Small food and consumer-goods packers still stack cartons by hand at the end of the line. They need a collaborative robot palletizing station that takes cartons from the line and stacks two pallets, one on each side. A worker must be able to change one pallet while the other is being stacked, without a fence. The site supplies the area scanner. The hall is dry but full of carton dust. Stopping and contact limits follow ISO 10218-2 and ISO/TS 15066, and the tool face follows ISO 9409-1.

We build machines: sheet-metal, welding, machining, printing and coating shops in house or nearby, and regular suppliers for castings, forgings, mouldings, extrusions, gears, electronics and automation parts.

| Need | Target or limit |
|---|---|
| Volume | 200 stations a year |
| Load at the tool face, gripping gear included | 25 kg |
| Cartons | 460 × 300 × 205 mm, up to 18 kg |
| Rate | 7 cartons a minute |
| Pallets | 1,200 × 1,000 × 150 mm, brought by hand truck, pushed home with up to 1 kN |
| Stack | 1.4 m high, pallet included |
| Placing | within 5 mm, flat on pallets that lean up to 2° any way |
| Line's delivery height | 525 mm |
| Floor for all standing equipment and pallets | 2.6 × 4.0 m |
| Mass without pallets | 550 kg |
| Supply | 230 V single phase, 3.4 kW at most; air at 6 bar |
| Build cost | 25,000 dollars |

# The design

**Reaching two pallets from one spot**

I start with the floor. With a pallet on each side of the machine and the conveyor across its back, the farthest carton centre lies about 1,490 mm from the middle. A gantry over that area would span about 2.1 by 3.2 m, with posts where the pallet truck passes and overhead pinch points beside a worker. An arm in the middle leaves both sides open.

Level stacking needs four motions: three to reach the place and one to turn the carton. A pallet leaning any way adds two tilts, so I take six axes.

The shoulder is 1,546 mm above the floor. For the farthest carton on the first layer, the wrist is 1,317 mm out from the shoulder and 820 mm below it: √(1,317² + 820²) = 1,551 mm. Links of 800 and 700 would fall short. I choose 940 and 800, together 1,740. The top layer, at 1,380 mm, asks only 1,332 mm there, so a lifting column would add cost and nothing else.

**What the joints must hold**

At full stretch, 25 kg at 1.9 m is 25 × 9.81 × 1.9 = 466 N m. With the arm's own weight I estimate 990 N m at the shoulder, 430 at the elbow and 75 at the first wrist joint. Planetary gears with 3 arc minutes of play would let the tool wander 1.7 mm per large joint, so I use hollow strain-wave reducers. At 80% efficiency they give:

- J1 and J2: 8 N m × 160 × 0.8 = 1,020 N m, 1,400 peak
- J3: 4 × 160 × 0.8 = 510 N m, 800 peak
- J4 to J6: 1 × 120 × 0.8 = 96 N m, 170 peak

The spring-applied brakes hold 1,920, 800 and 240 N m. Crossed roller bearings carry the tilting loads. J1 carries no weight about its axis, but sharing J2's cartridge saves a fourth set of parts. The cost aim settles that.

Each cartridge goes into a T-shaped shell from one end. An encoder on the motor and another on the output give two channels for safety, and the output one sees the gear's wind-up.

The shells are A356 sand castings with 5 or 6 mm barrel walls. Milled from solid, the base shell would start as a block of about 28 kg; at 200 sets a year, die-casting tools would be hard to repay. J5 and J6 use the same casting. Only seats, faces and holes are machined.

Drawn aluminium tubes join the shells, bonded on 36 mm spigots and screwed. The upper one is 158.75 × 4.76 mm. A mean moment of 710 N m over 940 mm bends it by 710,000 × 940 / (69,000 × 6.8 × 10⁶) = 1.4 mrad, or 2 mm at the tool. The forearm's 120.65 mm tube used here would give nearly 5 mm, the whole placing allowance.

Countersunk screws, set radially, draw each link tight on its 7075 output flange. The spigot's play is held to 0.07 mm at most. Two screws stand 4° out of step, so a link fits one way only.

**Standing the arm on something stiff**

The cabinet's 1.9 mm sheet cannot carry the arm, so a welded steel column passes up through it. It is 203.2 mm square with a 6.35 mm wall, and tilts 0.16 mrad under 990 N m: 0.3 mm at full reach. A 100 × 5 mm column would give 3.3 mm. The cabinet drops over the column and takes no extra floor. A foam ring seals the roof without tying the two together.

A plain 25 mm base slab would weigh 1.26 × 1.10 × 0.025 × 7,850 = 272 kg. A 4.76 mm deck welded on box beams weighs about 126 kg, and that difference decides the mass limit. Feet level the base, and four slotted brackets anchor it.

Each pallet rolls in along a side rail against a box-section stop. At the pallet's far corner 1 kN bends the stop with 1,019 N m, about 22 MPa. Its four M8 screws sit on the side of the flange that this push tries to open.

**Holding a carton that leaks**

Cups would have to suit each carton's flaps and tape. Foam with 36 cells of 28 mm grips any flat top. A 0.8 mm restrictor over each cell limits a leak to 4.5 l/min. With half the cells open, 0.44 bar is left: 18 × 616 mm² × 0.044 = 490 N, against 177 N of carton. At full swing the carton also pulls sideways with 18 × 2.09² × 1.49 = 117 N, more in the ramps; the foam's grip against that is to be tested. If air fails, a non-return valve keeps the vacuum only as long as no cell leaks. So that the carton drops on no one, an air tank behind a check valve must keep the ejector pulling until it is set down or, in a power cut, people are clear. The tank's size has to be worked out from the air that the ejector draws, the lowest pressure at which it still holds a leaking carton, and the time: 2.4 m at the 100 mm/s kept near people takes 24 s, and in a standstill or a power cut it must last until they are clear.

The conveyor has 20 rollers at 95 mm, so at least four lie under a carton. Five are motor rollers, each driving three more through round belts. The roller tops are 522 mm high, a 3 mm step down from the line.

**Wires inside, air outside**

Power, brake supply, logic and CAN pass through the hollow joints from board to board. The plugs set the bores: 18.2 mm over corners in 21.2, and 11.5 in the wrists' 12.6. Air tubes would need more bore, so they run outside in a 35 mm conduit with a long bow at the wrist.

Motors, reducers, bearings, brakes, encoders, ejector, rollers and controls are bought. The six drive boards are our own, in two types. On J1 to J3 an aluminium block takes the bridge's heat to the cap.

J2 at rated torque and full speed gives 1,020 × 2.09 = 2,130 W, and draws an estimated 2,950 W. The controller therefore plans within 3,000 W for a second and 1,600 W r.m.s.

An emergency stop ramps the drives down. After 0.5 s two contactors cut motors and brakes. Someone at one pallet bars that side to the arm, which goes on stacking the other. With people in its reach it must keep to 100 mm/s and stop at 60 N; the model that follows still notes 250 mm/s and 140 N, so both have to be lowered there. A stop at 140 N would suit a chest, but ISO/TS 15066 sets 110 N for the abdomen and 65 N for the face. A 4.4 kg head, whose face gives 1 mm per 75 N, would take 0.25 × √(4.4 × 75,000) = 144 N from a knock at 250 mm/s, before any stop can act; at 100 mm/s it takes 57 N. A face pinned against something firm goes from 60 to 65 N in 5 / 75 = 0.07 mm, which the arm covers in 0.7 ms, so there the stop comes too late. Where a face can be pinned, the joints cannot feel 60 N, or the arm runs on past 65 N before it halts, it stands still instead. Trials have to show where that is.

**Building it and getting back in**

Cartridges are built on the bench and slid into their shells. Base, pedestal and cabinet are welded, coated and bolted together; the cabinet's last screws go in through its door. The arm then goes on from the foot outward, each finished cable passing its joint before the next link. The arm's caps close last, before gripper and conveyor are fitted, so a drive board is reached by removing one cap.

**Against the brief**

- *Load, 25 kg:* met over the pallets, where the farthest place asks an estimated 800 N m of J2's rated 1,020. The reducer's life in that duty has still to be worked out. At full stretch the estimate of 990 N m leaves only 3%, and holding it there puts J2's reducer above its life rating, so that pose is to be tested and kept out of the daily cycle. With the tool turned level, a full load asks 110 N m of a wrist rated at 96, so that is for short moves only.
- *Cartons:* 18 kg met in weight, the foam's sideways grip in a swing to be tested; with a gripper of about 4.5 kg, 20.5 kg is left.
- *Rate:* to be tested. The longest swing is about 136°, 1.1 seconds at full speed plus ramps, in a cycle of 8.6 s. With someone in reach it is missed: 8.6 s × 0.1 m/s = 0.86 m at most, and the farthest carton needs about 2.4 m each way, or 48 s in all. Can the line hold cartons back meanwhile?
- *Stack and pallets:* reach met at the far corner, first layer and top; the nearest carton folds the elbow to about 145° of its 150°.
- *Pallet push:* met in the stop, at about 22 MPa, and in its flange, at an estimated 110 MPa, against the steel's yield of 235 MPa; the hold of the screws' rivet nuts in the side beam is to be tested.
- *Placing:* missed on leaning pallets, otherwise to be tested. Column and tubes droop about 3 mm at full stretch. J4 and J5 can follow the 2° lean, but nothing in the model measures it yet: a sensor, or a routine that feels for the pallet, must be added.
- *Delivery height:* met at 522 mm. The conveyor's legs have no levelling screws and need shims on a poor floor.
- *Floor:* met, 2.32 × 3.55 m over brackets, guide rods and feet.
- *Mass:* met, at an estimated 425 to 480 kg; the station is to be weighed.
- *Supply:* to be tested at the peak, where 3,000 W for the drives and 150 W for the controls leave 250 W for losses: the supplies must reach 93% together, or the planned peak has to come down. The planning limit allows rated torque at full speed on one large axis at a time. The air parts are rated for 6 bar or more; the pressure left at the ejector, which is specified at 6, is to be measured.
- *Safety standards, and changing a pallet without a fence:* missed, since a leaking carton can drop when air fails. At 100 mm/s a knock in the face stays at 57 N of the 65 N allowed, but the pressure under the gripper's edges, also limited, has to be measured; a pinned face would take more, so where that can happen the arm has to stand still. Whether stacking can go on beside a worker with a stop at 60 N, and the rest, is to be tested on site with the scanner. The tool face is ISO 9409-1-80-6-M8.
- *Dust:* door and roof gaskets, filters and joint seals serve it; to be tested.
- *Volume and cost:* sawn, laser-cut and sand-cast parts suit 200 a year. Cost is not worked out and must be, against the 25,000 dollars, before release; three cartridge sizes and the repeated wrist shell serve it.

Three weak spots remain. The large, middle and small output flanges have only 3.2, 2.5 and 1.7 mm of metal outside the flexspline screws' holes; the stress there at peak torque has to be calculated. At the widest play, friction at the foot and forearm root is estimated at 1,167 and 512 N m. The foot's exceeds rated torque, the forearm root's only equals it, and the peaks exceed both and lean on the screws. Whether these then work loose must be settled, or the links need dowels. And some wrist poses would bring gripper or conduit against the arm, so the controller must bar them.

The air tank is not yet in the model that follows. It can't be released until the tank and a way to measure a pallet's lean are in, and both contact limits are lowered.

design.py (build123d, millimetres) builds the pieces and their assembly, and ends with product, the parts list, where each made piece names the folder of its shop programs. Its other words: bodies: what moves as one, the first standing still; joins: how the copies of a body hold; joints: a tree, each at 0 in the pose drawn; after: joints that move first; holds_by: the pair that keeps a setting, or hand, or load; loose: taken away before the rest moves; stops: copies that meet at the end of a range; couples: gears, screws, belts and cables; order: each copy with the way it comes from, and how far; show: about six seconds of the product at work; stands: false if it is held, hung or bolted down; mounted: what a wall, door or bench holds; yearly: how many are made in a year; spec: the ratings, loads, sizes and flows of such a product; drives: what moves each axis; tools: tool points with their payload; unit: two parts of one bought reducer or screw; harnesses: wires and cables with their ends, holds and runs, cut to length; tolerances: datums, sizes and fits that matter, by piece. Part 1 of 5:

FILE: design.py
"""Collaborative palletizing station: six-axis arm, foam vacuum gripper, control cabinet, base and infeed conveyor."""
import math
from collections import defaultdict, namedtuple
from functools import cache, partial
from types import SimpleNamespace as Sizes

from build123d import *


# ---------------------------------------------------------------- standard sizes
PITCH = {3: 0.5, 4: 0.7, 5: 0.8, 6: 1, 8: 1.25, 10: 1.5, 12: 1.75, 16: 2}
CLEARANCE = {3: 3.4, 4: 4.5, 5: 5.5, 6: 6.6, 8: 9, 10: 11, 12: 13.5}
CAP_HEAD = {3: (5.5, 2.5), 4: (7, 3), 5: (8.5, 4), 6: (10, 5), 8: (13, 6), 10: (16, 8), 12: (18, 10)}  # ISO 4762: head, key
BUTTON_HEAD = {4: (7.6, 2.2, 2.5), 5: (9.5, 2.75, 3), 6: (10.5, 3.3, 4)}  # ISO 7380: head, height, key
RIVET_NUT = {6: (9, 14, 7), 8: (11, 17, 8)}  # hole, length, depth at which the thread starts
WASHER_M8 = (8.4, 16, 1.6)  # ISO 7089
WASHER_M12 = (13, 20, 2)  # ISO 7092
SUNK_KEY = {3: 2, 4: 2.5, 5: 3, 6: 4}  # ISO 10642
SUNK_HEAD, SUNK_BELOW = 2.24, 0.3  # head in diameters; its depth under a round face
SLIP, PLAY, BOND = 0.04, 0.08, 0.08  # loose on the diameter: small pilots, large pilots, glued seats
SHRINK, PRESS, DOWEL_FIT, BEARING_FIT = 0.1, 0.04, 0.02, 0.01  # tight on the diameter: stator; hubs and output tubes; dowels m6; k5
CODE_BOND = 0.03  # a code ring's play on its seat, for the retaining compound
DOWEL_PLAY = 0.03  # in the piece that is lifted off
LINK_PLAY, LINK_BAND = 0.02, 0.03  # a spigot's play in its link's H7 socket, and its band: so close that the radial screws draw the socket tight
LEAD_IN = 0.5

# ---------------------------------------------------------------- arm
UPPER_ARM, FOREARM = 940, 800  # between axes
TURN, LEAN, FOLD = -3, 70, 94  # pose: J1 from the cabinet's length, J2 from upright, J3 from stretched
LIMITS = {"J1": 180, "J2": 110, "J3": 150, "J4": 180, "J5": 180, "J6": 180}  # each way from zero
PAYLOAD_KG = 25  # at the flange, the gripper included
SEAM = 1  # between a shell and the link on its output
PILOT, BALL_W, SHAFT_SEAL_W, SPRING_W, SHIELD_T = 2, 7, 4, 1, 9
SEAL_WEB, TUBE_SEAL = 1.5, 3.175  # the wall behind the shaft seal; height and width of the seal on the output tube
O_RING = Sizes(cord=1, groove=(1.4, 0.8), land=0.6, corner=1.35)  # on the reducer's faces
CODE_RING_T, CODE_GAP, READER_T, PULLER_M = 3.5, 0.5, 4, 3  # the reader's web is as thick as the output tube's bearing
CAP_RING_T, CAP_RING_SQUEEZE = 3, 0.6
BOARD_T, BRACKET_T, BRACKET_ARM = 1.6, 2.5, 6
TIE_POST = Sizes(t=3, w=4, h=4, lip=1)  # for a tie 2.5 wide; narrower than the bundle, so that the tie squeezes it
LEAD_X = 10  # the brake's and the encoders' leads and sockets, from the middle


def joint_size(**sizes):
    """A joint along z: the shell's output face is z = 0, and the cap is at the far end."""
    j = Sizes(**{"inner_spline": None, "boss_washer": None, **sizes})
    j.bore = j.d - 2 * j.wall
    j.mouth = j.bore - 6
    j.seal_d = j.bore + 2
    j.ring_seat = j.tube - 0.6
    j.post_circle = (j.carrier + j.motor) / 2
    j.brake_circle = j.brake_d - 9
    j.cap_t = j.post_m
    j.z_nose = -SEAM - j.socket
    j.z_radial = -SEAM - j.radial_at
    j.z_seal = j.seal + 1
    j.z_race = j.z_seal + 1
    j.z_cup = j.z_race + j.race
    j.z_carrier = j.z_cup + j.cup_l
    j.z_spline = j.z_carrier - j.spline
    j.z_wave = j.z_carrier - j.wave
    j.z_web = j.z_carrier + j.flange
    j.z_shaft_seal = j.z_carrier + PILOT + 0.5 + SHAFT_SEAL_W
    j.z_front = j.z_shaft_seal + SEAL_WEB + SPRING_W
    j.z_stator = j.z_front + BALL_W + 1.5
    j.z_stack = j.z_stator + j.winding
    j.z_leads = j.z_stack + j.stack
    j.z_rear = j.z_leads + j.winding + 1.5
    j.z_shield = j.z_rear + PILOT
    j.z_brake = j.z_shield + SHIELD_T
    j.z_fixed = j.z_brake - BALL_W
    j.z_encoder = j.z_brake + j.brake_l
    j.z_motor_ring = j.z_encoder + 1
    j.z_reader = j.z_motor_ring + CODE_RING_T + CODE_GAP
    j.z_output_ring = j.z_reader + READER_T + CODE_GAP
    j.z_bracket = j.z_output_ring + CODE_RING_T + 2
    j.z_cap = j.length - j.cap_t
    j.z_board = j.z_cap - j.cap_post - BOARD_T
    j.z_end = j.z_cap - CAP_RING_T + CAP_RING_SQUEEZE
    return j


# Rotor shafts with their bearings, and the output tubes
HEAVY_SHAFT = dict(ball="6808", shaft=40, ball_d=52, rotor_seat=43, hub_seat=38, flat=1.5, code_seat=34, code_d=60, shaft_bore=27.5, raw_bore=23.8,
                   tube_ball="6705", tube=25, tube_ball_d=32, tube_stock=25.4, tube_bore=21.2, notch=22, bundle=7.6)
LIGHT_SHAFT = dict(ball="6805", shaft=25, ball_d=37, rotor_seat=28, hub_seat=23, flat=1, code_seat=21, code_d=42, shaft_bore=17.5, raw_bore=14.3,
                   tube_ball="6702", tube=15, tube_ball_d=21, tube_stock=15.875, tube_bore=12.6, notch=12, bundle=4.6)
# The circular spline of a stock size 25 set is smaller than the wrist's screw circle: it lies inside the gear case, on screws of its own
SPLINE_25 = Sizes(d=85, pilot=67, circle=75, m=4, n=12, screw=20)
# d and length are the outside
LARGE = joint_size(size="Large", d=184, length=280, wall=6, spigot=160, socket=21, dish=126, z_dish=-5, radial_m=6, radial_n=16, radial_l=25, radial_at=12, seal=7,
                   race=22, race_bore=80, race_d=126, race_circle=102, race_m=8, race_l=30,
                   gear=50, ratio=160, ring=170, pilot=135, circle=150, ring_m=8, ring_n=12, ring_l=100, ring_sink=11,
                   cup=124, cup_l=64, spline=28, wave=20, boss=18, nose=40, boss_circle=60, boss_m=12, boss_l=55, boss_washer=WASHER_M12,
                   flange=10, web=16, carrier=132, motor=115, air_gap=72, stack=50, winding=9, brake_d=100, brake_l=22, brake_screw=30,
                   post_m=4, cap_post=35, way=76, **HEAVY_SHAFT)
MIDDLE = joint_size(size="Middle", d=160, length=224, wall=6, spigot=138, socket=21, dish=108, z_dish=-5, radial_m=6, radial_n=10, radial_l=25, radial_at=12, seal=6,
                    race=18, race_bore=64, race_d=100, race_circle=82, race_m=6, race_l=25,
                    gear=40, ratio=160, ring=135, pilot=108, circle=120, ring_m=6, ring_n=12, ring_l=80, ring_sink=11,
                    cup=100, cup_l=53, spline=23, wave=17, boss=16, nose=32, boss_circle=48, boss_m=10, boss_l=45,
                    flange=8, web=13, carrier=107, motor=94, air_gap=62, stack=26, winding=9, brake_d=86, brake_l=17, brake_screw=25,
                    post_m=3, cap_post=25, way=65, **HEAVY_SHAFT)
SMALL = joint_size(size="Small", d=118, length=168, wall=5, spigot=98, socket=14, dish=76, z_dish=-3, radial_m=5, radial_n=8, radial_l=16, radial_at=8, seal=4,
                   race=14, race_bore=40, race_d=72, race_circle=56, race_m=5, race_l=20,
                   gear=25, ratio=120, inner_spline=SPLINE_25, ring=107, pilot=SPLINE_25.d, circle=96, ring_m=5, ring_n=8, ring_l=55, ring_sink=9,
                   cup=62, cup_l=34, spline=10, wave=12, boss=9, nose=20, boss_circle=30, boss_m=6, boss_l=30,
                   flange=7, web=10, carrier=83, motor=68, air_gap=42, stack=14, winding=6, brake_d=62, brake_l=12, brake_screw=20,
                   post_m=3, cap_post=16, way=45, **LIGHT_SHAFT)
FLANGE_SCREWS = 8  # in each of the output flange's two circles
CLOCKING = 4  # two screws of each link's ring stand so many degrees out of step, so that it fits one way only
# Sockets: the trunk's power and signals at the side (J1, J6) and toward the middle (J2, J7), and the motor's (J3); their places, their pins, and the power sockets' pegs
SIGNAL_PINS = "SAFE48 GND CANH LOGIC - CANL"
POWER_PEG_D, SIGNAL_PEGS = 3, Sizes(d=1.7, ahead=3.7, apart=5)  # Mega-Fit and Nano-Fit headers
ARM_BOARD = Sizes(d=139, flats=114, hole=24, joints=(LARGE, MIDDLE), at={"J1": (26, -3.5), "J2": (-42, -3.5), "J3": (0, 26.2), "J6": (33, 8.5), "J7": (-32, 11)},
                  pins={"J1": "+48V +48V GND GND", "J2": "+48V +48V WRIST GND GND GND", "J3": "U U V V W W U U V V W W", "J6": SIGNAL_PINS, "J7": SIGNAL_PINS},
                  pegs=[(29, -3.5), (-39, 2.2), (-39, -9.2)] + [(k * 14.25, 29.2) for k in (-1, 1)])
WRIST_BOARD = Sizes(d=99, flats=83, hole=18, joints=(SMALL,), at={"J1": (17.5, 2.5), "J2": (-29, 2.5), "J3": (0, 21), "J6": (16, -9.5), "J7": (-29, -9.5)},
                    pins={"J1": "GND WRIST", "J2": "GND WRIST", "J3": "W V U", "J6": SIGNAL_PINS, "J7": SIGNAL_PINS}, pegs=[])
# The block that takes the heat of the arm board's bridge to the cap, with an insulating foil under it and a gap pad on top
HEAT = Sizes(l=88.9, w=12.7, y=-24, screws=76, m=3, foil=0.25, pad=2, squeeze=0.4)

# The hose holders stand turned aside on their tube, on posts that lean
UPPER_TUBE = Sizes(d=158.75, wall=4.76, spigot=150, screws=12, band=(184, 176), holders=(320, 620), aside=37, lean=0, rise=69)
FORE_TUBE = Sizes(d=120.65, wall=4.76, spigot=112, screws=8, band=(144, 134), holders=(240, 555), aside=-5, lean=-72, rise=92)
LAP, TUBE_BOND, TUBE_M, BAND_GRIP = 36, 0.2, 5, 2  # spigot in a tube, its play in the bored seat, its screws, the band's stretch
BLEND = 5  # between barrel and branch

# T-shaped shells. at: the branch's place on the barrel; neck and room: (radius, distance) of its outside and inside
BASE_SHELL = Sizes(joint=LARGE, at=156, neck=[(88, 0), (88, 114)], room=[(81, 0), (81, 50), (76, 80)], takes=LARGE, tube=None)
SHOULDER_SHELL = Sizes(joint=LARGE, at=86, neck=[(UPPER_TUBE.d / 2, 0), (UPPER_TUBE.d / 2, 112)], room=[(73, 0), (73, 70), (67, 105)],
                       takes=None, tube=UPPER_TUBE)
ELBOW_SHELL = Sizes(joint=MIDDLE, at=90, neck=[(74, 0), (UPPER_TUBE.d / 2, 130)], room=[(68, 0), (69, 100), (67, 125)], takes=None, tube=UPPER_TUBE)
NECK_SHELL = Sizes(joint=SMALL, at=88, neck=[(53, 0), (56, 105), (FORE_TUBE.d / 2, 140)], room=[(48, 0), (50, 100), (48, 135)],
                   takes=None, tube=FORE_TUBE)
WRIST_SHELL = Sizes(joint=SMALL, at=88, neck=[(56, 0), (56, 73)], room=[(50, 0), (50, 28), (46, 50)], takes=SMALL, tube=None)
ROOT = Sizes(joint=MIDDLE, at=80, neck=[(65, 0), (65, 104)], room=[(58, 0), (58, 80), (48, 97)], tube=FORE_TUBE,
             length=152, d=144, crown=62, collar=20, taper=64, wall=7)
FOOT = Sizes(d=226, height=84, rim=12, flare=64, circle=205, m=10, n=6, seat=14, pocket=20, hollow=176, dowels=3, notch=10)
DOWEL = Sizes(d=8, l=20, proud=8)  # under the foot and under the mounting plate
TOOL_FLANGE = Sizes(d=112, length=41, plate=14, circle=80, m=8, n=6, recess=50, recess_l=6, dowel=8, boss=100)  # ISO 9409-1-80-6-M8

HOSE_D, HOSE_BORE = 35, 26
HOLDER = Sizes(wall=4.5, width=20, foot=56, foot_w=30, foot_t=7, screws=38, m=4, slit=2, clamp=27, ears=(32, 12))

# ---------------------------------------------------------------- gripper
STEM = Sizes(length=210, d=28.575, wall=3, disc=7, cone=24, foot_d=68, foot_circle=54, foot_boss=16, m=5, seat=6)
GRIPPER = Sizes(w=220, l=400, t=9.53, corner=8, valve_t=1.52, foam_t=20)
CHANNEL_DEPTH, CHANNEL_R = 3, 10
CHANNELS = [(x, 0, 68, 372) for x in (-62, 62)] + [(0, y, 100, 40) for y in (-120, 120)]  # x, y, width, length
CELL_D, RESTRICTOR_D = 28, 0.8
CELLS = [(x, 42 * k) for x in (-80, -40, 40, 80) for k in range(-4, 5)]
VALVE_SCREWS = [(0, y) for y in (-170, -60, 60, 170)]
EJECTOR = Sizes(at=(-82, -75), d=42, h=185, m=16, pitch=1.5, inlet=160, boss=6)
FEED_AT, SWITCH_AT, PORT_M, PORT_PITCH = (60, -120), (60, 70), 10, 1
FEED_H, SWITCH_H = 22, 50
STRUT = Sizes(t=4.76, w=50, z=150, reach=146, fold=42, tab=72, hole=44, lean=20, turn=-80)  # turned so far that the ejector can be screwed in beside it
CONDUIT_M, CONDUIT_GRIP = 32, 30

# ---------------------------------------------------------------- base, pedestal and cabinet
DECK = Sizes(x0=-655, x1=605, w=1100, t=4.76, top=170)
BEAM = Sizes(w=50.8, h=127, wall=4.76, side_wall=3.175, r=8, inner_y=230)  # walls and inner beams
STOP = Sizes(w=101.6, wall=3.175, l=1140, plate=(200, 120, 12.7), screws=[(x, z) for x in (30, 75) for z in (-35, 35)], cap_t=3.04)
SIDE_RAIL = Sizes(w=31.75, wall=2, l=1000, z=132, mitre=60)  # at the height of the pallet's deck, proud of the stop's screws
ANCHOR = Sizes(w=80, h=130, foot=75, t=4.76, r=6, hole=48, m=12, y=490, screws=44, slot=29)
PAD = Sizes(w=100, t=15.88, hole=22, m=16)
BAR = Sizes(w=50.8, t=25.4)  # tapped bars under the pedestal
SOLE = Sizes(l=360, w=340, t=19.05, x=150, ys=(-140, -55, 55, 140), m=12)
COLUMN = Sizes(w=203.2, wall=6.35, r=12.7, gland=32, grip=8.2, hole_z=1190)
GUSSET = Sizes(w=62, h=140, t=9.53)
HEAD = Sizes(w=250, t=19.05, hole=80, dowels=140, gasket_t=12)
MOUNT = Sizes(w=270, t=25.4, top=1305, screws=216, m=12, edge=1.5)
CABINET = Sizes(x0=-240, x1=600, w=440, h=1100, slope_x=205, slope_z=260, t=1.9, r=2, lip=32, bolts=(110, 530), pins=-205)
DOOR = Sizes(x0=20, x1=500, z0=215, z1=1222, corner_x=340, lap=15, latch=(452, 690), ribs=(110, 400), rib=19.05, rib_wall=1.5, rib_l=840, rib_z=250)
DOOR_SEAL = Sizes(w=10, t=3, shut=2, edge=2)
HINGE = Sizes(back=9, deep=9, pin=8, eye=13, neck=(28, 32), h=24, zs=(275, 1160))  # its pin: beside the door's edge, and behind the wall's face
SAFETY_SOCKETS = Sizes(m=12, ys=(-170, -135), up=28)
VENT = Sizes(w=150, t=6, cut=125, screws=136, side=(-120, 575), end_z=330)
AIR = Sizes(x=-165, z=360, pitch=70, off=38, bowl=150, bowl_m=42, port=85, bulkhead_x=-14, bulkhead_m=14, splitter=(-500, -120))
SCREEN = Sizes(w=340, h=215, t=7, cut=(310, 185), screws=(324, 199), up=36)
BUTTON = Sizes(hole=22.3, m=22, down=-118, row=(-20, 50, 120), stop=-110, roof=[(335, -110), (335, 110)])  # IEC 60947-5-1
ISOLATOR_Z, KEY_AT, MAINS_AT, MAINS_M, HOSE_AT = 750, (150, 900), (150, 250), 20, (70, 1220)
TIE_MOUNTS, COLUMN_TIES, DECK_GLAND = [(90, 560), (90, 860)], [(70, 540), (70, 740), (70, 940)], (215, 70)
TRUNK_TIES, END_TIES, BACK_TIES = [(-10, 1040), (-10, 900), (-10, 760)], [(-152, 330), (60, 620)], [(-120, 750), (60, 750)]
BASE_TIES = Sizes(end_y=360, inner_x=(-280, 20))  # under the beams
EARTH = Sizes(lug=1, washer=0.7, main=(546, 520), wall=(115, 410), column=(60, 360), door_x=75, frame_z=1247, door_z=980)
PANEL = Sizes(x0=130, x1=496, z0=285, z1=1095, t=4.76, off=20, post_zs=(297, 998), rails=(880, 630, 1060), rail_l=350, duct_z=750)  # backplate
DUCT = Sizes(l=360, w=60, deep=80, pitch=20, slot=12)
SUPPLY = Sizes(w=278, h=178, deep=64, at=(310, 420), screws=(240, 194))
VALVE = Sizes(w=70, h=26, deep=36, at=(200, 985), screws=86)
# On rails EN 60715 TH35: rail, middle, width, height, depth
RAIL_UNITS = {"Controller": (0, [230], 160, 110, 95), "Safety controller": (0, [350], 68, 100, 95), "Control supply": (0, [435], 80, 90, 80),
              "Arm interface": (1, [200], 90, 100, 95), "Contactor": (1, [290, 350], 54, 86, 90), "Breaker": (1, [420], 70, 86, 76),
              "Roller module": (2, [275], 60, 100, 70), "Backup supply": (2, [360], 100, 100, 95), "Standby supply": (2, [432], 32, 100, 95),
              "Mains terminal": (1, [472], 28, 60, 70)}

# ---------------------------------------------------------------- conveyor and what is handled
CONVEYOR = Sizes(y1=660, l=1950, inside=430, top=70, web=56, skirt=56, t=2.66, r=3, legs=750, leg=38.1, leg_wall=3, sole=(90, 6.35), ties=(130, 380), tie_d=19.05)
ROLLER = Sizes(d=50, pitch=95, n=20, axle=12, stub=17, drop=22, play=1)
BELT = Sizes(d=5, root=38, grooves=(13, 26), zone=4)  # round belts link the rollers of a zone, under the outer guide
DRIVEN = range(2, ROLLER.n, BELT.zone)  # rollers with a motor inside
LEG_TIES = (400, 190)
EYE = Sizes(w=36, l=24, h=56, lens=42, window=18, screws=24, y=957)
GUIDE = Sizes(t=19.05, h=57.15, l=1850, inside=380, rise=75, posts=(-860, -60, 860), rod=12.7, rod_l=165, out=40, screws=(22, 44))
BACKING = Sizes(t=7.94, r=16, screws=(-600, -330, 250, 560))
FLARE = Sizes(angle=15, l=195, screws=(45, 160))  # opens each guide by 50 at the infeed
END_STOP = Sizes(h=105, foot=40)
CARTON, PALLET = (300, 460, 205), (1200, 1000, 150)

# ---------------------------------------------------------------- places worked out from the sizes
X, Y, Z = Vector(1, 0, 0), Vector(0, 1, 0), Vector(0, 0, 1)


def polar(r, angle, z=0):
    return Vector(r * math.cos(math.radians(angle)), r * math.sin(math.radians(angle)), z)


def frame(origin, z_dir, x_dir=None):
    return Plane(origin=origin, x_dir=x_dir, z_dir=z_dir).location


def point(place, *p):
    return (place * Pos(Vector(*p))).position


def way(place, *v):
    return point(place, *v) - place.position


def branch(s):
    """From a shell's axis to the face of its branch."""
    return s.neck[-1][1]


OUT, ASIDE = polar(1, TURN + 180), polar(1, TURN + 90)
UPPER_DIR, FORE_DIR = (OUT * math.sin(math.radians(a)) + Z * math.cos(math.radians(a)) for a in (LEAN, LEAN + FOLD))
WRIST_STEP = WRIST_SHELL.at + SEAM + branch(WRIST_SHELL)
AT_J1 = frame(Z * (MOUNT.top + FOOT.height + SEAM), Z, ASIDE)
AT_J2 = frame(point(AT_J1, branch(BASE_SHELL) + SEAM, 0, BASE_SHELL.at), ASIDE, UPPER_DIR)
SHOULDER = point(AT_J2, 0, 0, SHOULDER_SHELL.at)
AT_J3 = frame(SHOULDER + UPPER_DIR * UPPER_ARM - ASIDE * ELBOW_SHELL.at, ASIDE, -UPPER_DIR)
AT_ROOT = frame(point(AT_J3, 0, 0, -SEAM), -ASIDE, FORE_DIR)
ELBOW = point(AT_ROOT, 0, 0, ROOT.at)
WRIST = ELBOW + FORE_DIR * FOREARM
AT_J4 = frame(WRIST + ASIDE * NECK_SHELL.at, -ASIDE, -FORE_DIR)
AT_J5 = frame(WRIST + ASIDE * WRIST_STEP + OUT * WRIST_SHELL.at, -OUT, -ASIDE)
AT_J6 = frame(WRIST + (ASIDE + OUT) * WRIST_STEP - Z * WRIST_SHELL.at, Z, -OUT)
AT_FLANGE = frame(point(AT_J6, 0, 0, -SEAM), -Z, X)
TOOL = point(AT_FLANGE, 0, 0, TOOL_FLANGE.length)
AT_GRIPPER = Pos(TOOL - Z * STEM.length)
UPPER_TUBE.start, UPPER_TUBE.end = branch(SHOULDER_SHELL), UPPER_ARM - branch(ELBOW_SHELL)
FORE_TUBE.start, FORE_TUBE.end = branch(ROOT), FOREARM - branch(NECK_SHELL)
AT_UPPER = frame(SHOULDER, UPPER_DIR, ASIDE.cross(UPPER_DIR)) * Rot(0, 0, UPPER_TUBE.aside)
AT_FORE = frame(ELBOW, FORE_DIR, ASIDE.cross(FORE_DIR)) * Rot(0, 0, FORE_TUBE.aside)
GRIP_Z = TOOL.Z - STEM.length - GRIPPER.t - GRIPPER.valve_t - GRIPPER.foam_t
STRUT.up = X * math.sin(math.radians(STRUT.lean)) + Z * math.cos(math.radians(STRUT.lean))
STRUT.face = frame(STRUT.up * STRUT.hole - X * STRUT.fold - Y * STRUT.reach, STRUT.up.cross(Y), Y)

BEAM.z = DECK.top - DECK.t - BEAM.h / 2
BEAM.l = DECK.x1 - DECK.x0 - 2 * BEAM.w
BAR.l = 2 * BEAM.inner_y - BEAM.w
PAD.z = BEAM.z - BEAM.h / 2 - PAD.t
COLUMN.z = DECK.top + SOLE.t
HEAD.z = MOUNT.top - MOUNT.t - HEAD.t
COLUMN.l = HEAD.z - COLUMN.z
CABINET.top = DECK.top + CABINET.h
CABINET.bolt_y = CABINET.w / 2 - CABINET.lip + 9
CABINET.roof = [(CABINET.x0, CABINET.top), (CABINET.x1 - CABINET.slope_x, CABINET.top), (CABINET.x1, CABINET.top - CABINET.slope_z), (CABINET.x1, DECK.top)]
AT_SLOPE = frame((CABINET.x1 - CABINET.slope_x / 2, 0, CABINET.top - CABINET.slope_z / 2), (CABINET.slope_z, 0, CABINET.slope_x), Y)
AT_FRONT = frame((0, -CABINET.w / 2, 0), -Y, X)
DOOR.proud = DOOR_SEAL.shut + CABINET.t
AT_DOOR = AT_FRONT * Pos(0, 0, DOOR.proud)
AT_REAR = frame((CABINET.x0, 0, 0), X, Y)
AT_HOSE = frame((HOSE_AT[0], CABINET.w / 2, HOSE_AT[1]), Y, X)
AT_END = frame((CABINET.x1, 0, 0), X, Y)
AT_PANEL = frame((0, CABINET.w / 2 - CABINET.t - PANEL.off - PANEL.t, 0), -Y, X)
EARTH.y = CABINET.w / 2 - CABINET.t - PANEL.off
AT_EARTH = {**{name: frame((x, EARTH.y, z), -Y, X) for name, (x, z) in (("main", EARTH.main), ("wall", EARTH.wall))},
            **{name: frame((EARTH.door_x, -EARTH.y - out, z), Y, -X) for name, out, z in (("frame", 0, EARTH.frame_z), ("door", DOOR.proud, EARTH.door_z))},
            "column": frame((COLUMN.w / 2, *EARTH.column), X, Y)}
PANEL.x = (PANEL.x0 + PANEL.x1) / 2
PANEL.posts = [(x, z) for x in (PANEL.x0 + 12, PANEL.x1 - 12) for z in PANEL.post_zs]
PANEL.rail_screws = [(PANEL.x + x, z) for z in PANEL.rails for x in (-150, 150)]
PANEL.duct_screws = [(PANEL.x + x, PANEL.duct_z) for x in (-150, 150)]
PANEL.unit_screws = ([(SUPPLY.at[0] + i * SUPPLY.screws[0] / 2, SUPPLY.at[1] + k * SUPPLY.screws[1] / 2) for i in (-1, 1) for k in (-1, 1)]
                     + [(VALVE.at[0] + i * VALVE.screws / 2, VALVE.at[1]) for i in (-1, 1)])
CONVEYOR.z = math.floor(GRIP_Z - CARTON[2] - ROLLER.d / 2 + ROLLER.drop)  # top of the rails
CONVEYOR.leg_l = CONVEYOR.z - CONVEYOR.t - CONVEYOR.sole[1]
CONVEYOR.tie_l = CONVEYOR.inside + CONVEYOR.top - CONVEYOR.leg
AT_CONVEYOR = Pos(round(TOOL.X), CONVEYOR.y1 - CONVEYOR.l / 2, CONVEYOR.z)

# ---------------------------------------------------------------- features
ON_FLOOR, HANGING = (Align.CENTER, Align.CENTER, Align.MIN), (Align.CENTER, Align.CENTER, Align.MAX)
# kind: plain, ream, flat (a counterbore), tap or blind tap, where d is the thread's; sink: a countersink's diameter
Drilling = namedtuple("Drilling", "at along d depth kind sink pitch", defaults=("plain", 0, 0))


def outline(points, plane=Plane.XZ):
    """A sketch through points; a third number is a chamfer at that corner or, if negative, a radius."""
    points = [p for p, before in zip(points, points[-1:] + points[:-1]) if p[:2] != before[:2]]
    with BuildSketch(plane) as sketch:
        with BuildLine():
            Polyline([p[:2] for p in points], close=True)
        make_face()
        for u, v, size in (p for p in points if len(p) == 3):
            corner = sketch.vertices().sort_by_distance((u, v, 0))[0]
            if size > 0:
                chamfer(corner, size)
            else:
                fillet(corner, -size)
    return sketch.sketch


def annulus(bore, d, z0, z1):
    return outline([(bore / 2, z0), (d / 2, z0), (d / 2, z1), (bore / 2, z1)])


def inset(points, t):
    """The open line that runs t to the right of the one through points."""
    p = [Vector(*q) for q in points]
    normals = [(b - a).normalized().cross(Z) for a, b in zip(p, p[1:])]
    moved = [q + (m + n) * (t / (1 + m.dot(n))) for q, m, n in zip(p, normals[:1] + normals, normals + normals[-1:])]
    return [(q.X, q.Y) for q in moved]


def folded(points, t, r, plane=Plane.XZ):
    """The section of a sheet whose outer face runs clockwise through points, bent with inside radius r."""
    def bent(line, radius):
        return [line[0], *((*p, -radius) for p in line[1:-1]), line[-1]]
    return outline(bent(points, r + t) + bent(inset(points, t), r)[::-1], plane)


def hexagon(flats, z):
    with BuildSketch(Plane.XY.offset(z)) as sketch:
        RegularPolygon(flats / 2, 6, major_radius=False)
    return sketch.sketch


def drill(holes):
    cutters = []
    for h in holes:
        r = h.d / 2
        mouth = [(h.sink / 2 + 0.5, -0.5), (r, h.sink / 2 - r)] if h.sink else [(r, -0.01)]
        floor = [(r, h.depth), (0, h.depth)]
        if h.kind == "blind tap":
            core, deep = r - PITCH[h.d] / 2, h.depth + 4 * PITCH[h.d]
            floor = [(r, h.depth), (core, h.depth), (core, deep - 0.6 * core), (0, deep)]
        section = Face(Wire.make_polygon([(u, 0, v) for u, v in [(0, mouth[0][1]), *mouth, *floor]]))
        cutters.append(frame(h.at, h.along) * Rot(0, 0, 45 if h.sink else 0) * Solid.revolve(section, 360, Axis.Z))
    add(cutters, mode=Mode.SUBTRACT)


def angles(n, first=None):
    """n even angles, half a step off the x axis unless the first is given."""
    return [(180 / n if first is None else first) + 360 * k / n for k in range(n)]


def bolt_circle(circle, n, z, along, *hole, first=None):
    return [Drilling(polar(circle / 2, a, z), along, *hole) for a in angles(n, first)]


def radial_holes(place, d, n, z, *hole, clocking=0):
    first, *between, last = angles(n)
    return [Drilling(point(place, polar(d / 2, a, z)), way(place, polar(-1, a)), *hole) for a in (first + clocking, *between, last - clocking)]


def sunk(m):
    return round(SUNK_HEAD * m + 2 * SUNK_BELOW, 2)


def socket_holes(place, d, j, z):
    """Countersunk holes through a socket of outside diameter d, for the output flange of joint j."""
    return radial_holes(place, d, j.radial_n, z, CLEARANCE[j.radial_m], (d - j.spigot) / 2 + 1, "plain", sunk(j.radial_m), clocking=CLOCKING)


def corners(w, h):
    return [(i * w / 2, k * h / 2) for i in (-1, 1) for k in (-1, 1)]


# ---------------------------------------------------------------- castings, tubes and covers of the arm
def branch_plane(s):
    return Plane(origin=(0, 0, s.at), x_dir=Y, z_dir=-Z)


def branch_axis(s):
    return Axis((0, 0, s.at), X)


def branch_end(s):
    return branch(s) + (LAP if s.tube else 0)


def branch_room(s):
    return outline([(0, 0), *s.room, (s.room[-1][0], branch_end(s)), (0, branch_end(s))], branch_plane(s))


def branch_spigot(s):
    return outline([(0, branch(s)), (s.tube.spigot / 2, branch(s)), (s.tube.spigot / 2, branch_end(s), 1), (0, branch_end(s))], branch_plane(s))


def branch_holes(s):
    place = frame((0, 0, s.at), X, Z)
    if s.tube:
        return radial_holes(place, s.tube.spigot, s.tube.screws, branch(s) + LAP / 2, TUBE_M, s.tube.spigot / 2 - s.room[-1][0] + 1, "tap")
    return socket_holes(place, 2 * s.neck[-1][0], s.takes, branch(s) - s.takes.radial_at)


def web_holes(j):
    return bolt_circle(j.circle, j.ring_n, j.z_web, Z, j.ring_m, j.web, "tap")


def tee(barrel, s):
    """The outside of a casting: a barrel and its branch, blended."""
    with BuildPart() as body:
        revolve(outline(barrel), Axis.Z)
        revolve(outline([(0, 0), *s.neck, (0, branch(s))], Plane(origin=(0, 0, s.at), x_dir=Z, z_dir=Y)), branch_axis(s))
        fillet(body.edges().filter_by(GeomType.BSPLINE), BLEND)
    return body.part


def shell_body(s):
    return tee([(0, 0), (s.joint.d / 2, 0), (s.joint.d / 2, s.joint.z_end), (0, s.joint.z_end)], s)


def shell_bore(j, stock=0):
    """The barrel's inside, with the lip under the cap; stock is left where it is machined."""
    r, lip = j.bore / 2, j.mouth / 2 - stock
    return [(r - stock, 0), (r - stock, j.z_web + 1), (r, j.z_web + 1), (r, j.z_end - 10), (lip, j.z_end - 10 + r - lip), (lip, j.z_end)]


def seal_seat(j):
    return [(j.seal_d / 2 + LEAD_IN, 0), (j.seal_d / 2, LEAD_IN), (j.seal_d / 2, j.z_seal)]


def shell_web(j, stock=0):
    """Centres the cartridge and takes its screws"""
    seat, r, rear = j.carrier / 2 - stock, j.bore / 2 + 1, j.z_web + j.web
    front = [(seat, j.z_web - stock), (r - 7, j.z_web - stock), (r - 2, j.z_web - stock - 5), (r - 2, j.z_web)] if stock else [(seat, j.z_web, LEAD_IN)]
    return outline([*front, (r, j.z_web), (r, rear + 3), (r - 3, rear), (seat, rear)])


def make_shell(s):
    j = s.joint
    with BuildPart() as shell:
        add(shell_body(s))
        if s.tube:
            revolve(branch_spigot(s), branch_axis(s))
        revolve(outline([(0, 0), *shell_bore(j), (0, j.z_end)]), Axis.Z, mode=Mode.SUBTRACT)
        revolve(branch_room(s), branch_axis(s), mode=Mode.SUBTRACT)
        revolve(shell_web(j), Axis.Z)
        revolve(outline([(0, 0), *seal_seat(j), (0, j.z_seal)]), Axis.Z, mode=Mode.SUBTRACT)
        if s.takes:
            r, floor = s.takes.spigot / 2, branch(s) - s.takes.socket
            revolve(outline([(0, floor), (r, floor), (r, branch(s) - LEAD_IN), (r + LEAD_IN, branch(s)), (0, branch(s))], branch_plane(s)),
                    branch_axis(s), mode=Mode.SUBTRACT)
        drill(web_holes(j) + branch_holes(s))
    return shell.part


def root_body():
    return tee([(0, 0), (MIDDLE.d / 2, 0), (MIDDLE.d / 2, ROOT.collar), (ROOT.d / 2, ROOT.taper), (ROOT.d / 2, ROOT.length, -ROOT.crown), (0, ROOT.length)], ROOT)


def root_room():
    r, top = ROOT.d / 2 - ROOT.wall, ROOT.length - ROOT.wall
    return outline([(0, 0), (r, 0), (r, top, ROOT.wall - ROOT.crown), (0, top)])


def socket(j):
    r = j.spigot / 2
    return outline([(0, 0), (r + LEAD_IN, 0), (r, LEAD_IN), (r, j.socket), (0, j.socket)])


ROOT_HOLES = socket_holes(Pos(), MIDDLE.d, MIDDLE, MIDDLE.radial_at)


def make_forearm_root():
    with BuildPart() as root:
        add(root_body())
        revolve(branch_spigot(ROOT), branch_axis(ROOT))
        revolve(root_room(), Axis.Z, mode=Mode.SUBTRACT)
        revolve(branch_room(ROOT), branch_axis(ROOT), mode=Mode.SUBTRACT)
        revolve(socket(MIDDLE), Axis.Z, mode=Mode.SUBTRACT)
        drill(ROOT_HOLES + branch_holes(ROOT))
    return root.part


FOOT_BOLTS = bolt_circle(FOOT.circle, FOOT.n, FOOT.seat, -Z, CLEARANCE[FOOT.m], FOOT.seat)
FOOT_HOLES = socket_holes(Pos(), LARGE.d, LARGE, FOOT.height - LARGE.radial_at)
FOOT.outside = [(FOOT.d / 2, 0), (FOOT.d / 2 - 0.3, FOOT.rim), (LARGE.d / 2, FOOT.flare), (LARGE.d / 2 - 0.3, FOOT.height)]
FOOT.inside = [(LARGE.spigot / 2 - 4, FOOT.height - LARGE.socket), (LARGE.spigot / 2 - 3.8, FOOT.height - LARGE.socket - 5),
               (FOOT.hollow / 2 - 1, 28), (FOOT.hollow / 2, 0)]


def make_foot():
    with BuildPart() as foot:
        revolve(outline([*FOOT.outside, (LARGE.spigot / 2, FOOT.height, LEAD_IN), (LARGE.spigot / 2, FOOT.height - LARGE.socket), *FOOT.inside]), Axis.Z)
        with BuildSketch(Plane.XY.offset(FOOT.seat)):
            with PolarLocations(FOOT.circle / 2 + FOOT.pocket, FOOT.n, 180 / FOOT.n):
                SlotCenterToCenter(2 * FOOT.pocket, FOOT.pocket)
        extrude(amount=FOOT.height, mode=Mode.SUBTRACT)
        with BuildSketch():  # three radial notches centre and clock the foot on its dowels
            with PolarLocations(FOOT.d / 2, FOOT.dowels):
                SlotCenterToCenter(FOOT.d - FOOT.circle + 2, DOWEL.d + DOWEL_PLAY)
        extrude(amount=FOOT.notch, mode=Mode.SUBTRACT)
        drill(FOOT_BOLTS + FOOT_HOLES)
    return foot.part


def tube_holes(t):
    return [hole for z in (t.start + LAP / 2, t.end - LAP / 2)
            for hole in radial_holes(Rot(0, 0, -t.aside), t.d, t.screws, z, CLEARANCE[TUBE_M], t.wall + 1, "plain", sunk(TUBE_M))]


def holder_holes(t):
    return [Drilling(Vector(t.d / 2, 0, z + k * HOLDER.screws / 2), -X, HOLDER.m, t.wall + 1, "tap") for z in t.holders for k in (-1, 1)]


def make_arm_tube(t):
    seat, bore = (t.spigot + TUBE_BOND) / 2, t.d / 2 - t.wall
    end = [(t.d / 2, 0), (seat, 0, LEAD_IN), (seat, LAP + 1), (bore, LAP + 3)]
    with BuildPart() as tube:
        revolve(outline([(r, t.start + z, *edge) for r, z, *edge in end] + [(r, t.end - z, *edge) for r, z, *edge in end[::-1]]), Axis.Z)
        drill(tube_holes(t) + holder_holes(t))
    return tube.part


def make_band(t):
    bore = (t.d - BAND_GRIP) / 2
    with BuildPart() as band:
        revolve(outline([(bore + 0.2, 0), (t.band[0] / 2, 0), (t.band[1] / 2, LAP, -4), (bore - 0.2, LAP)]), Axis.Z)
    return band.part


def holder_ring(t):
    return Pos(HOLDER.foot_t, 0, 0) * Rot(0, 0, t.lean) * Pos(t.rise, 0, 0)


def make_hose_holder(t):
    """Stands on its tube: x is outward from the tube's skin, z along it. A screw through the ears draws the ring shut."""
    h = HOLDER
    with BuildPart() as holder:
        Box(2 * h.foot_t, h.foot_w, h.foot)
        fillet(holder.edges().filter_by(Axis.X), 6)
        with BuildSketch():
            with Locations((h.foot_t, 0)):
                Circle(h.width / 2 + 2)
            with Locations(holder_ring(t)):
                Rectangle(t.rise, h.width, align=(Align.MAX, Align.CENTER))
                Circle(HOSE_D / 2 + h.wall)
                Rectangle(*h.ears, align=(Align.MIN, Align.CENTER))
                Circle(HOSE_D / 2, mode=Mode.SUBTRACT)
                Rectangle(h.ears[0], h.slit, align=(Align.MIN, Align.CENTER), mode=Mode.SUBTRACT)
        extrude(amount=h.width / 2, both=True)
        with Locations((-t.d / 2, 0, 0)):
            Cylinder(t.d / 2, 2 * h.foot, rotation=(0, 0, 90), mode=Mode.SUBTRACT)
        drill([Drilling(Vector(h.foot_t, 0, k * h.screws / 2), -X, CLEARANCE[h.m], 2 * h.foot_t) for k in (-1, 1)]
              + [Drilling(point(holder_ring(t), h.clamp, h.ears[1] / 2, 0), way(holder_ring(t), -Y), CLEARANCE[h.m], h.ears[1])])
    return holder.part


def cap_holes(j):
    return bolt_circle(j.post_circle, 4, j.length, -Z, CLEARANCE[j.post_m], j.cap_t, "plain", SUNK_HEAD * j.post_m)


def make_cap(j):
    r, lip, z = j.bore / 2, j.mouth / 2 - 0.2, j.z_end - PILOT
    with BuildPart() as cap:
        revolve(outline([(0, j.z_cap), (lip - 2, j.z_cap), (lip - 2, z), (lip, z, LEAD_IN), (lip, j.z_cap), (r, j.z_cap), (r, j.length, -1.5), (0, j.length)]), Axis.Z)
        drill(cap_holes(j))
    return cap.part


def make_cap_ring(j):
    """The red gasket between shell and cap."""
    return make_ring(j.mouth, j.d, j.z_end, CAP_RING_T)


TOOL_BOLTS = bolt_circle(TOOL_FLANGE.circle, TOOL_FLANGE.n, TOOL_FLANGE.length, -Z, TOOL_FLANGE.m, TOOL_FLANGE.plate, "tap")
TOOL_DOWEL = bolt_circle(TOOL_FLANGE.circle, 1, TOOL_FLANGE.length, -Z, TOOL_FLANGE.dowel - DOWEL_FIT, TOOL_FLANGE.plate, "ream", first=0)
TOOL_HOLES = socket_holes(Pos(), TOOL_FLANGE.d, SMALL, SMALL.radial_at)
TOOL_PORT = [Drilling(Vector(0, TOOL_FLANGE.d / 2, (SMALL.socket + TOOL_FLANGE.length - TOOL_FLANGE.plate) / 2), -Y, PORT_M, 10, "tap", 0, PORT_PITCH)]


def make_tool_flange():
    f, r = TOOL_FLANGE, SMALL.spigot / 2
    with BuildPart() as flange:
        revolve(outline([(0, f.length - f.plate), (r - 2, f.length - f.plate), (r - 2, SMALL.socket), (r, SMALL.socket), (r, 0, LEAD_IN), (f.d / 2, 0, LEAD_IN),
                         (f.d / 2, f.length - f.recess_l, 2), (f.boss / 2, f.length - f.recess_l), (f.boss / 2, f.length, LEAD_IN),
                         (f.recess / 2, f.length, LEAD_IN), (f.recess / 2, f.length - f.recess_l), (0, f.length - f.recess_l)]), Axis.Z)
        drill(TOOL_BOLTS + TOOL_DOWEL + TOOL_HOLES + TOOL_PORT)
    return flange.part


# ---------------------------------------------------------------- made pieces of a joint
def flange_holes(j):
    return (bolt_circle(j.race_circle, FLANGE_SCREWS, j.z_dish, Z, CLEARANCE[j.race_m], j.z_race - j.z_dish, first=0)
            + bolt_circle(j.boss_circle, FLANGE_SCREWS, j.z_dish, Z, CLEARANCE[j.boss_m], j.z_cup - j.z_dish))


def rim_holes(j):
    return radial_holes(Pos(), j.spigot, j.radial_n, j.z_radial, j.radial_m, (j.spigot - j.dish) / 2 + 1, "tap", clocking=CLOCKING)


def make_output_flange(j):
    """Joins flexspline, inner race and output tube; its rim is the seal's land and the next link's spigot."""
    r, hub, nose, land = (j.spigot - LINK_PLAY) / 2, (j.race_bore - SLIP) / 2, (j.nose - SLIP) / 2, j.race_d / 2 - 3
    with BuildPart() as flange:
        revolve(outline([(j.tube_bore / 2, j.z_dish, 1), (j.dish / 2, j.z_dish), (j.dish / 2, j.z_nose, LEAD_IN), (r, j.z_nose, 1), (r, j.z_race - 1, LEAD_IN),
                         (land, j.z_race - 1), (land, j.z_race), (hub, j.z_race), (hub, j.z_cup, LEAD_IN), (nose, j.z_cup), (nose, j.z_cup + 4, LEAD_IN),
                         (j.tube / 2, j.z_cup + 4, LEAD_IN), (j.tube / 2, 0), (j.tube_bore / 2, 0)]), Axis.Z)
        drill(flange_holes(j) + rim_holes(j))
    return flange.part


def tube_seats(j):
    """Diameter, from and to, for the output flange, the rear bearing and the code ring."""
    return [(j.tube + PRESS, 0, j.z_cup + 5), (j.tube + BEARING_FIT, j.z_reader, j.z_output_ring), (j.ring_seat - CODE_BOND, j.z_output_ring, j.z_bracket - 1)]


def make_output_tube(j, stock=0):
    """Shields the wires from the rotor and brings the output's angle to the rear. stock is left on the seats that are ground."""
    outside, bore = j.tube_stock / 2, j.tube_bore / 2
    (root, _, z0), (journal, z1, z2), (seat, _, end) = ((d / 2 + stock, *zs) for d, *zs in tube_seats(j))
    with BuildPart() as tube:
        revolve(outline([(bore, 0), (root, 0, 0.3), (root, z0), (outside, z0 + 1), (outside, z1 - 1), (journal, z1), (journal, z2), (seat, z2),
                         (seat, end, 0.3), (bore, end)]), Axis.Z)
    return tube.part


def case_end(j):
    return j.z_carrier if j.inner_spline else j.z_spline


def spacer_holes(j):
    return bolt_circle(j.circle, j.ring_n, j.z_cup, Z, CLEARANCE[j.ring_m], case_end(j) - j.z_cup)


def make_gear_case(j):
    """Centres the output bearing on the circular spline and holds the grease. Round an inner spline, its rear chamfer is an O-ring's groove."""
    with BuildPart() as case:
        revolve(outline([(j.pilot / 2, j.z_cup, 0.3), (j.ring / 2, j.z_cup, LEAD_IN), (j.ring / 2, case_end(j), LEAD_IN),
                         (j.pilot / 2, case_end(j), O_RING.corner if j.inner_spline else 0.3)]), Axis.Z)
        drill(spacer_holes(j))
    return case.part


def spline_holes(j):
    s = j.inner_spline
    return bolt_circle(s.circle, s.n, j.z_carrier, Z, s.m, s.screw - j.spline + 1.5, "blind tap", first=0) if s else []


def carrier_holes(j):
    return bolt_circle(j.circle, j.ring_n, j.z_carrier, Z, CLEARANCE[j.ring_m], j.flange)


def post_holes(j):
    return bolt_circle(j.post_circle, 4, j.z_shield, -Z, j.post_m, 2 * j.post_m + 2, "blind tap")


def make_motor_carrier(j):
    """A thin web stops the shaft seal on one side, and bears the front bearing's wave washer on the other."""
    r, seat, floor, face = (j.carrier - PLAY) / 2, (j.motor - SHRINK) / 2, j.z_front + BALL_W, j.z_shaft_seal - SHAFT_SEAL_W
    ball, spring, pilot = j.ball_d / 2, j.z_front - SPRING_W, (j.inner_spline or j).pilot / 2
    with BuildPart() as carrier:
        revolve(outline([(ball - 1, face, 0.3), (pilot, face), (pilot, j.z_carrier, 0.3), (j.ring / 2, j.z_carrier, LEAD_IN),
                         (j.ring / 2, j.z_web, LEAD_IN), (r, j.z_web), (r, j.z_web + j.web), (r - 0.3, j.z_web + j.web + 2), (r - 0.3, j.z_shield, 0.3),
                         (seat, j.z_shield, LEAD_IN), (seat, j.z_stack), (seat - 1.5, j.z_stack), (seat - 1.5, floor), (ball, floor, LEAD_IN),
                         (ball, spring), (ball - 2.5, spring), (ball - 2.5, j.z_shaft_seal), (ball - 1, j.z_shaft_seal)]), Axis.Z)
        with Locations((0, j.post_circle / 2, j.z_leads)):  # the way out for the motor's leads
            Box(j.notch, 20, j.z_shield - j.z_leads, align=ON_FLOOR, mode=Mode.SUBTRACT)
        drill(carrier_holes(j) + spline_holes(j) + post_holes(j))
    return carrier.part


def shield_holes(j):
    return (bolt_circle(j.post_circle, 4, j.z_brake, -Z, CLEARANCE[j.post_m], SHIELD_T)
            + bolt_circle(j.brake_circle, 3, j.z_brake, -Z, j.post_m, SHIELD_T + PILOT, "tap", first=90))


def make_end_shield(j):
    """The brake clamps the rear bearing against the shoulder here, so that it takes the wave generator's thrust both ways."""
    pilot, ball = (j.motor - SHRINK - PLAY) / 2, j.ball_d / 2
    with BuildPart() as shield:
        revolve(outline([(ball - 2.5, j.z_rear), (pilot, j.z_rear, LEAD_IN), (pilot, j.z_shield), (j.carrier / 2 - 0.3, j.z_shield),
                         (j.carrier / 2 - 0.3, j.z_brake, 0.3), (ball, j.z_brake, LEAD_IN), (ball, j.z_fixed), (ball - 2.5, j.z_fixed)]), Axis.Z)
        with Locations((0, j.motor / 2, j.z_shield)):  # the leads lie on this flat while the cartridge goes in
            Box(j.carrier, 10, SHIELD_T, align=(Align.CENTER, Align.MIN, Align.MIN), mode=Mode.SUBTRACT)
        drill(shield_holes(j))
    return shield.part


def shaft_flats(j):
    """From and to, for the flats that drive the wave generator and the brake's disc."""
    return [(j.z_wave, j.z_carrier), (j.z_brake, j.z_motor_ring)]

def make_rotor_shaft(j, stock=0):
    """stock is left on the seats that are ground."""
    hub, seat, rotor, code = (j.hub_seat + PRESS) / 2 + stock, (j.shaft + BEARING_FIT) / 2 + stock, (j.rotor_seat - BOND) / 2, (j.code_seat - CODE_BOND) / 2 + stock
    end = j.z_motor_ring + CODE_RING_T
    with BuildPart() as shaft:
        revolve(outline([(j.shaft_bore / 2, j.z_wave, 0.3), (hub, j.z_wave, LEAD_IN), (hub, j.z_carrier), (seat, j.z_carrier, 0.3), (seat, j.z_front + BALL_W),
                         (rotor, j.z_front + BALL_W, 0.3), (rotor, j.z_leads), (rotor + 1.5, j.z_leads), (rotor + 1.5, j.z_leads + 3), (rotor, j.z_leads + 3),
                         (rotor, j.z_fixed), (seat, j.z_fixed), (seat, j.z_brake, 0.3), (hub, j.z_brake), (hub, j.z_motor_ring, 0.3), (code, j.z_motor_ring),
                         (code, end, 0.3), (j.shaft_bore / 2, end, 0.3)]), Axis.Z)
        for z0, z1 in shaft_flats(j):
            with Locations((0, j.hub_seat - j.flat, z0)):
                Box(j.hub_seat, j.hub_seat, z1 - z0, align=ON_FLOOR, mode=Mode.SUBTRACT)
    return shaft.part


def board_of(j):
    return WRIST_BOARD if j is SMALL else ARM_BOARD


def make_cable_bracket(j):
    """Carries the board. The trunks are tied to its two posts, where they leave the tube and where they pass the motor; their plugs pass the window."""
    p, window, middle = TIE_POST, board_of(j).hole / 2, (SMALL if j is MIDDLE else j).bundle / 2
    side = j.way - j.bundle / 2 - p.t
    with BuildPart() as bracket:
        with BuildSketch(Plane.XY.offset(j.z_bracket)):
            for angle in (45, -45):
                Rectangle(j.post_circle, BRACKET_ARM, rotation=angle)
                boss = polar(j.post_circle / 2, angle)
                SlotCenterPoint((boss + X * side) / 2, boss, BRACKET_ARM)
            Rectangle(side + p.t, BRACKET_ARM + 2, align=(Align.MIN, Align.CENTER))
            with Locations((middle - window, 0)):
                Circle(window + BRACKET_ARM)
                Circle(window - 0.2, mode=Mode.SUBTRACT)
        extrude(amount=BRACKET_T)
        with Locations((0, 0, j.z_bracket)):
            with PolarLocations(j.post_circle / 2, 4, 45):
                Cylinder(j.post_m + 1, j.z_board - j.z_bracket, align=ON_FLOOR)
                Hole(CLEARANCE[j.post_m] / 2)
        with Locations(*((x + p.t / 2, 0, j.z_bracket + BRACKET_T + p.h) for x in (middle, side))):
            Box(p.t, p.w, p.h, align=HANGING)
            Box(p.t, p.w + 2 * p.lip, p.lip, align=ON_FLOOR)
    return bracket.part


def peg_holes(b):
    """Place and diameter."""
    s = SIGNAL_PEGS
    return [(at, POWER_PEG_D) for at in b.pegs] + [((x + s.ahead, y + k * s.apart / 2), s.d) for x, y in (b.at["J6"], b.at["J7"]) for k in (-1, 1)]


def make_drive_board(b):
    with BuildPart() as board:
        with BuildSketch():
            Circle(b.d / 2)
            Rectangle(b.flats, b.flats, mode=Mode.INTERSECT)
            Circle(b.hole / 2, mode=Mode.SUBTRACT)
            for j in b.joints:
                with PolarLocations(j.post_circle / 2, 4, 45):
                    Circle(CLEARANCE[j.post_m] / 2, mode=Mode.SUBTRACT)
            for at, d in peg_holes(b):
                with Locations(at):
                    Circle(d / 2, mode=Mode.SUBTRACT)
            if b is ARM_BOARD:
                with Locations(*HEAT.spots):
                    Circle(CLEARANCE[HEAT.m] / 2, mode=Mode.SUBTRACT)
        extrude(amount=BOARD_T)
    return board.part


HEAT.spots = [(k * HEAT.screws / 2, HEAT.y) for k in (-1, 1)]
HEAT_HOLES = [Drilling(X * x, Z, HEAT.m, 8, "blind tap") for x, _ in HEAT.spots]


def heat_block_h(j):
    return round(j.cap_post - HEAT.foil - HEAT.pad + HEAT.squeeze, 1)


def make_heat_block(j):
    with BuildPart() as block:
        Box(HEAT.l, HEAT.w, heat_block_h(j), align=ON_FLOOR)
        drill(HEAT_HOLES)
    return block.part


# ---------------------------------------------------------------- bought parts of a joint
def make_ring(bore, d, z, width):
    """A washer, a dowel or a magnet rotor."""
    with BuildPart() as ring:
        revolve(annulus(bore, d, z, z + width), Axis.Z)
    return ring.part


def make_code_ring(bore, d):
    """Bonded against its shoulder with a medium retaining compound: the smallest seat holds 800 N and 5 N m. Its two tapped holes take a puller."""
    return drilled(make_ring(bore, d, 0, CODE_RING_T), bolt_circle(bore + 3 * PULLER_M, 2, 0, Z, PULLER_M, CODE_RING_T, "tap"))


def o_ring_groove(j, z, side):
    """In the face at z; side is the way into the metal."""
    bore = j.pilot + 2 * O_RING.land
    return annulus(bore, bore + 2 * O_RING.groove[0], z, z + side * O_RING.groove[1])


def make_o_ring(j):
    """It lies on the groove's floor, z = 0."""
    with BuildPart() as ring:
        Torus((j.pilot + O_RING.groove[0]) / 2 + O_RING.land, O_RING.cord / 2, align=ON_FLOOR)
    return ring.part


def make_corner_o_ring(j):
    """It lies round an inner spline, squeezed between the carrier's face and the gear case's chamfer."""
    off = O_RING.corner * (1 - math.sqrt(0.5))
    with BuildPart() as ring:
        with Locations((0, 0, j.z_carrier - off)):
            Torus(j.pilot / 2 + off, O_RING.cord / 2)
    return ring.part


def make_ball_ring(bore, d, w, side):
    # A ball bearing's inner ring (-1), or its outer ring (1) with the balls as a ridge
    split, seat, ridge = bore / 2 + (d - bore) / 5 + side * 0.01, (bore if side < 0 else d) / 2, (d - bore) / 12
    with BuildPart() as ring:
        revolve(outline([(seat, 0), (split, 0), (split, 0.3 * w), (split - ridge, w / 2), (split, 0.7 * w), (split, w), (seat, w)]), Axis.Z)
    return ring.part


def make_lip_seal(bore, d, z, width):
    lip, r, case = bore / 2 - 0.15, d / 2, min(1.5, (d - bore) / 8)
    with BuildPart() as seal:
        revolve(outline([(lip + 1, z), (r, z), (r, z + width), (r - case, z + width), (r - case, z + 1.5), (lip + 2.2, z + 1.5), (lip + 1.4, z + width - 1),
                         (lip, z + width - 1), (lip, z + width - 2)]), Axis.Z)
    return seal.part


def race_holes(j):
    return bolt_circle(j.race_circle, FLANGE_SCREWS, j.z_race, Z, j.race_m, j.race, "tap", first=0)


def make_inner_race(j):
    with BuildPart() as race:
        revolve(annulus(j.race_bore, j.race_d - 0.1, j.z_race, j.z_cup), Axis.Z)
        drill(race_holes(j))
    return race.part


def make_outer_race(j):
    with BuildPart() as race:
        revolve(annulus(j.race_d, j.ring, j.z_race, j.z_cup), Axis.Z)
        revolve(annulus(j.race_d + 2, j.pilot - SLIP, j.z_cup, j.z_cup + PILOT), Axis.Z)
        revolve(o_ring_groove(j, j.z_cup, -1), Axis.Z, mode=Mode.SUBTRACT)
        drill(bolt_circle(j.circle, j.ring_n, j.z_race, Z, CLEARANCE[j.ring_m], j.race))
        drill(bolt_circle(j.circle, j.ring_n, j.z_race, Z, CAP_HEAD[j.ring_m][0] + 1, j.ring_sink))
    return race.part


def make_circular_spline(j):
    with BuildPart() as spline:
        revolve(annulus(j.cup + 0.4, j.ring, j.z_spline, j.z_carrier), Axis.Z)
        revolve(annulus(j.cup + 0.4, j.pilot - SLIP, j.z_spline - PILOT, j.z_carrier + PILOT), Axis.Z)
        for face in ((j.z_spline, 1), (j.z_carrier, -1)):
            revolve(o_ring_groove(j, *face), Axis.Z, mode=Mode.SUBTRACT)
        drill(bolt_circle(j.circle, j.ring_n, j.z_spline, Z, CLEARANCE[j.ring_m], j.spline))
    return spline.part


def make_inner_spline(j):
    s = j.inner_spline
    with BuildPart() as spline:
        revolve(annulus(j.cup + 0.4, s.d - SLIP, j.z_spline, j.z_carrier), Axis.Z)
        revolve(annulus(j.cup + 0.4, s.pilot - SLIP, j.z_carrier, j.z_carrier + PILOT), Axis.Z)
        drill(bolt_circle(s.circle, s.n, j.z_spline, Z, CLEARANCE[s.m], j.spline, first=0))
    return spline.part


def boss_holes(j):
    return bolt_circle(j.boss_circle, FLANGE_SCREWS, j.z_cup, Z, j.boss_m, j.boss, "tap")
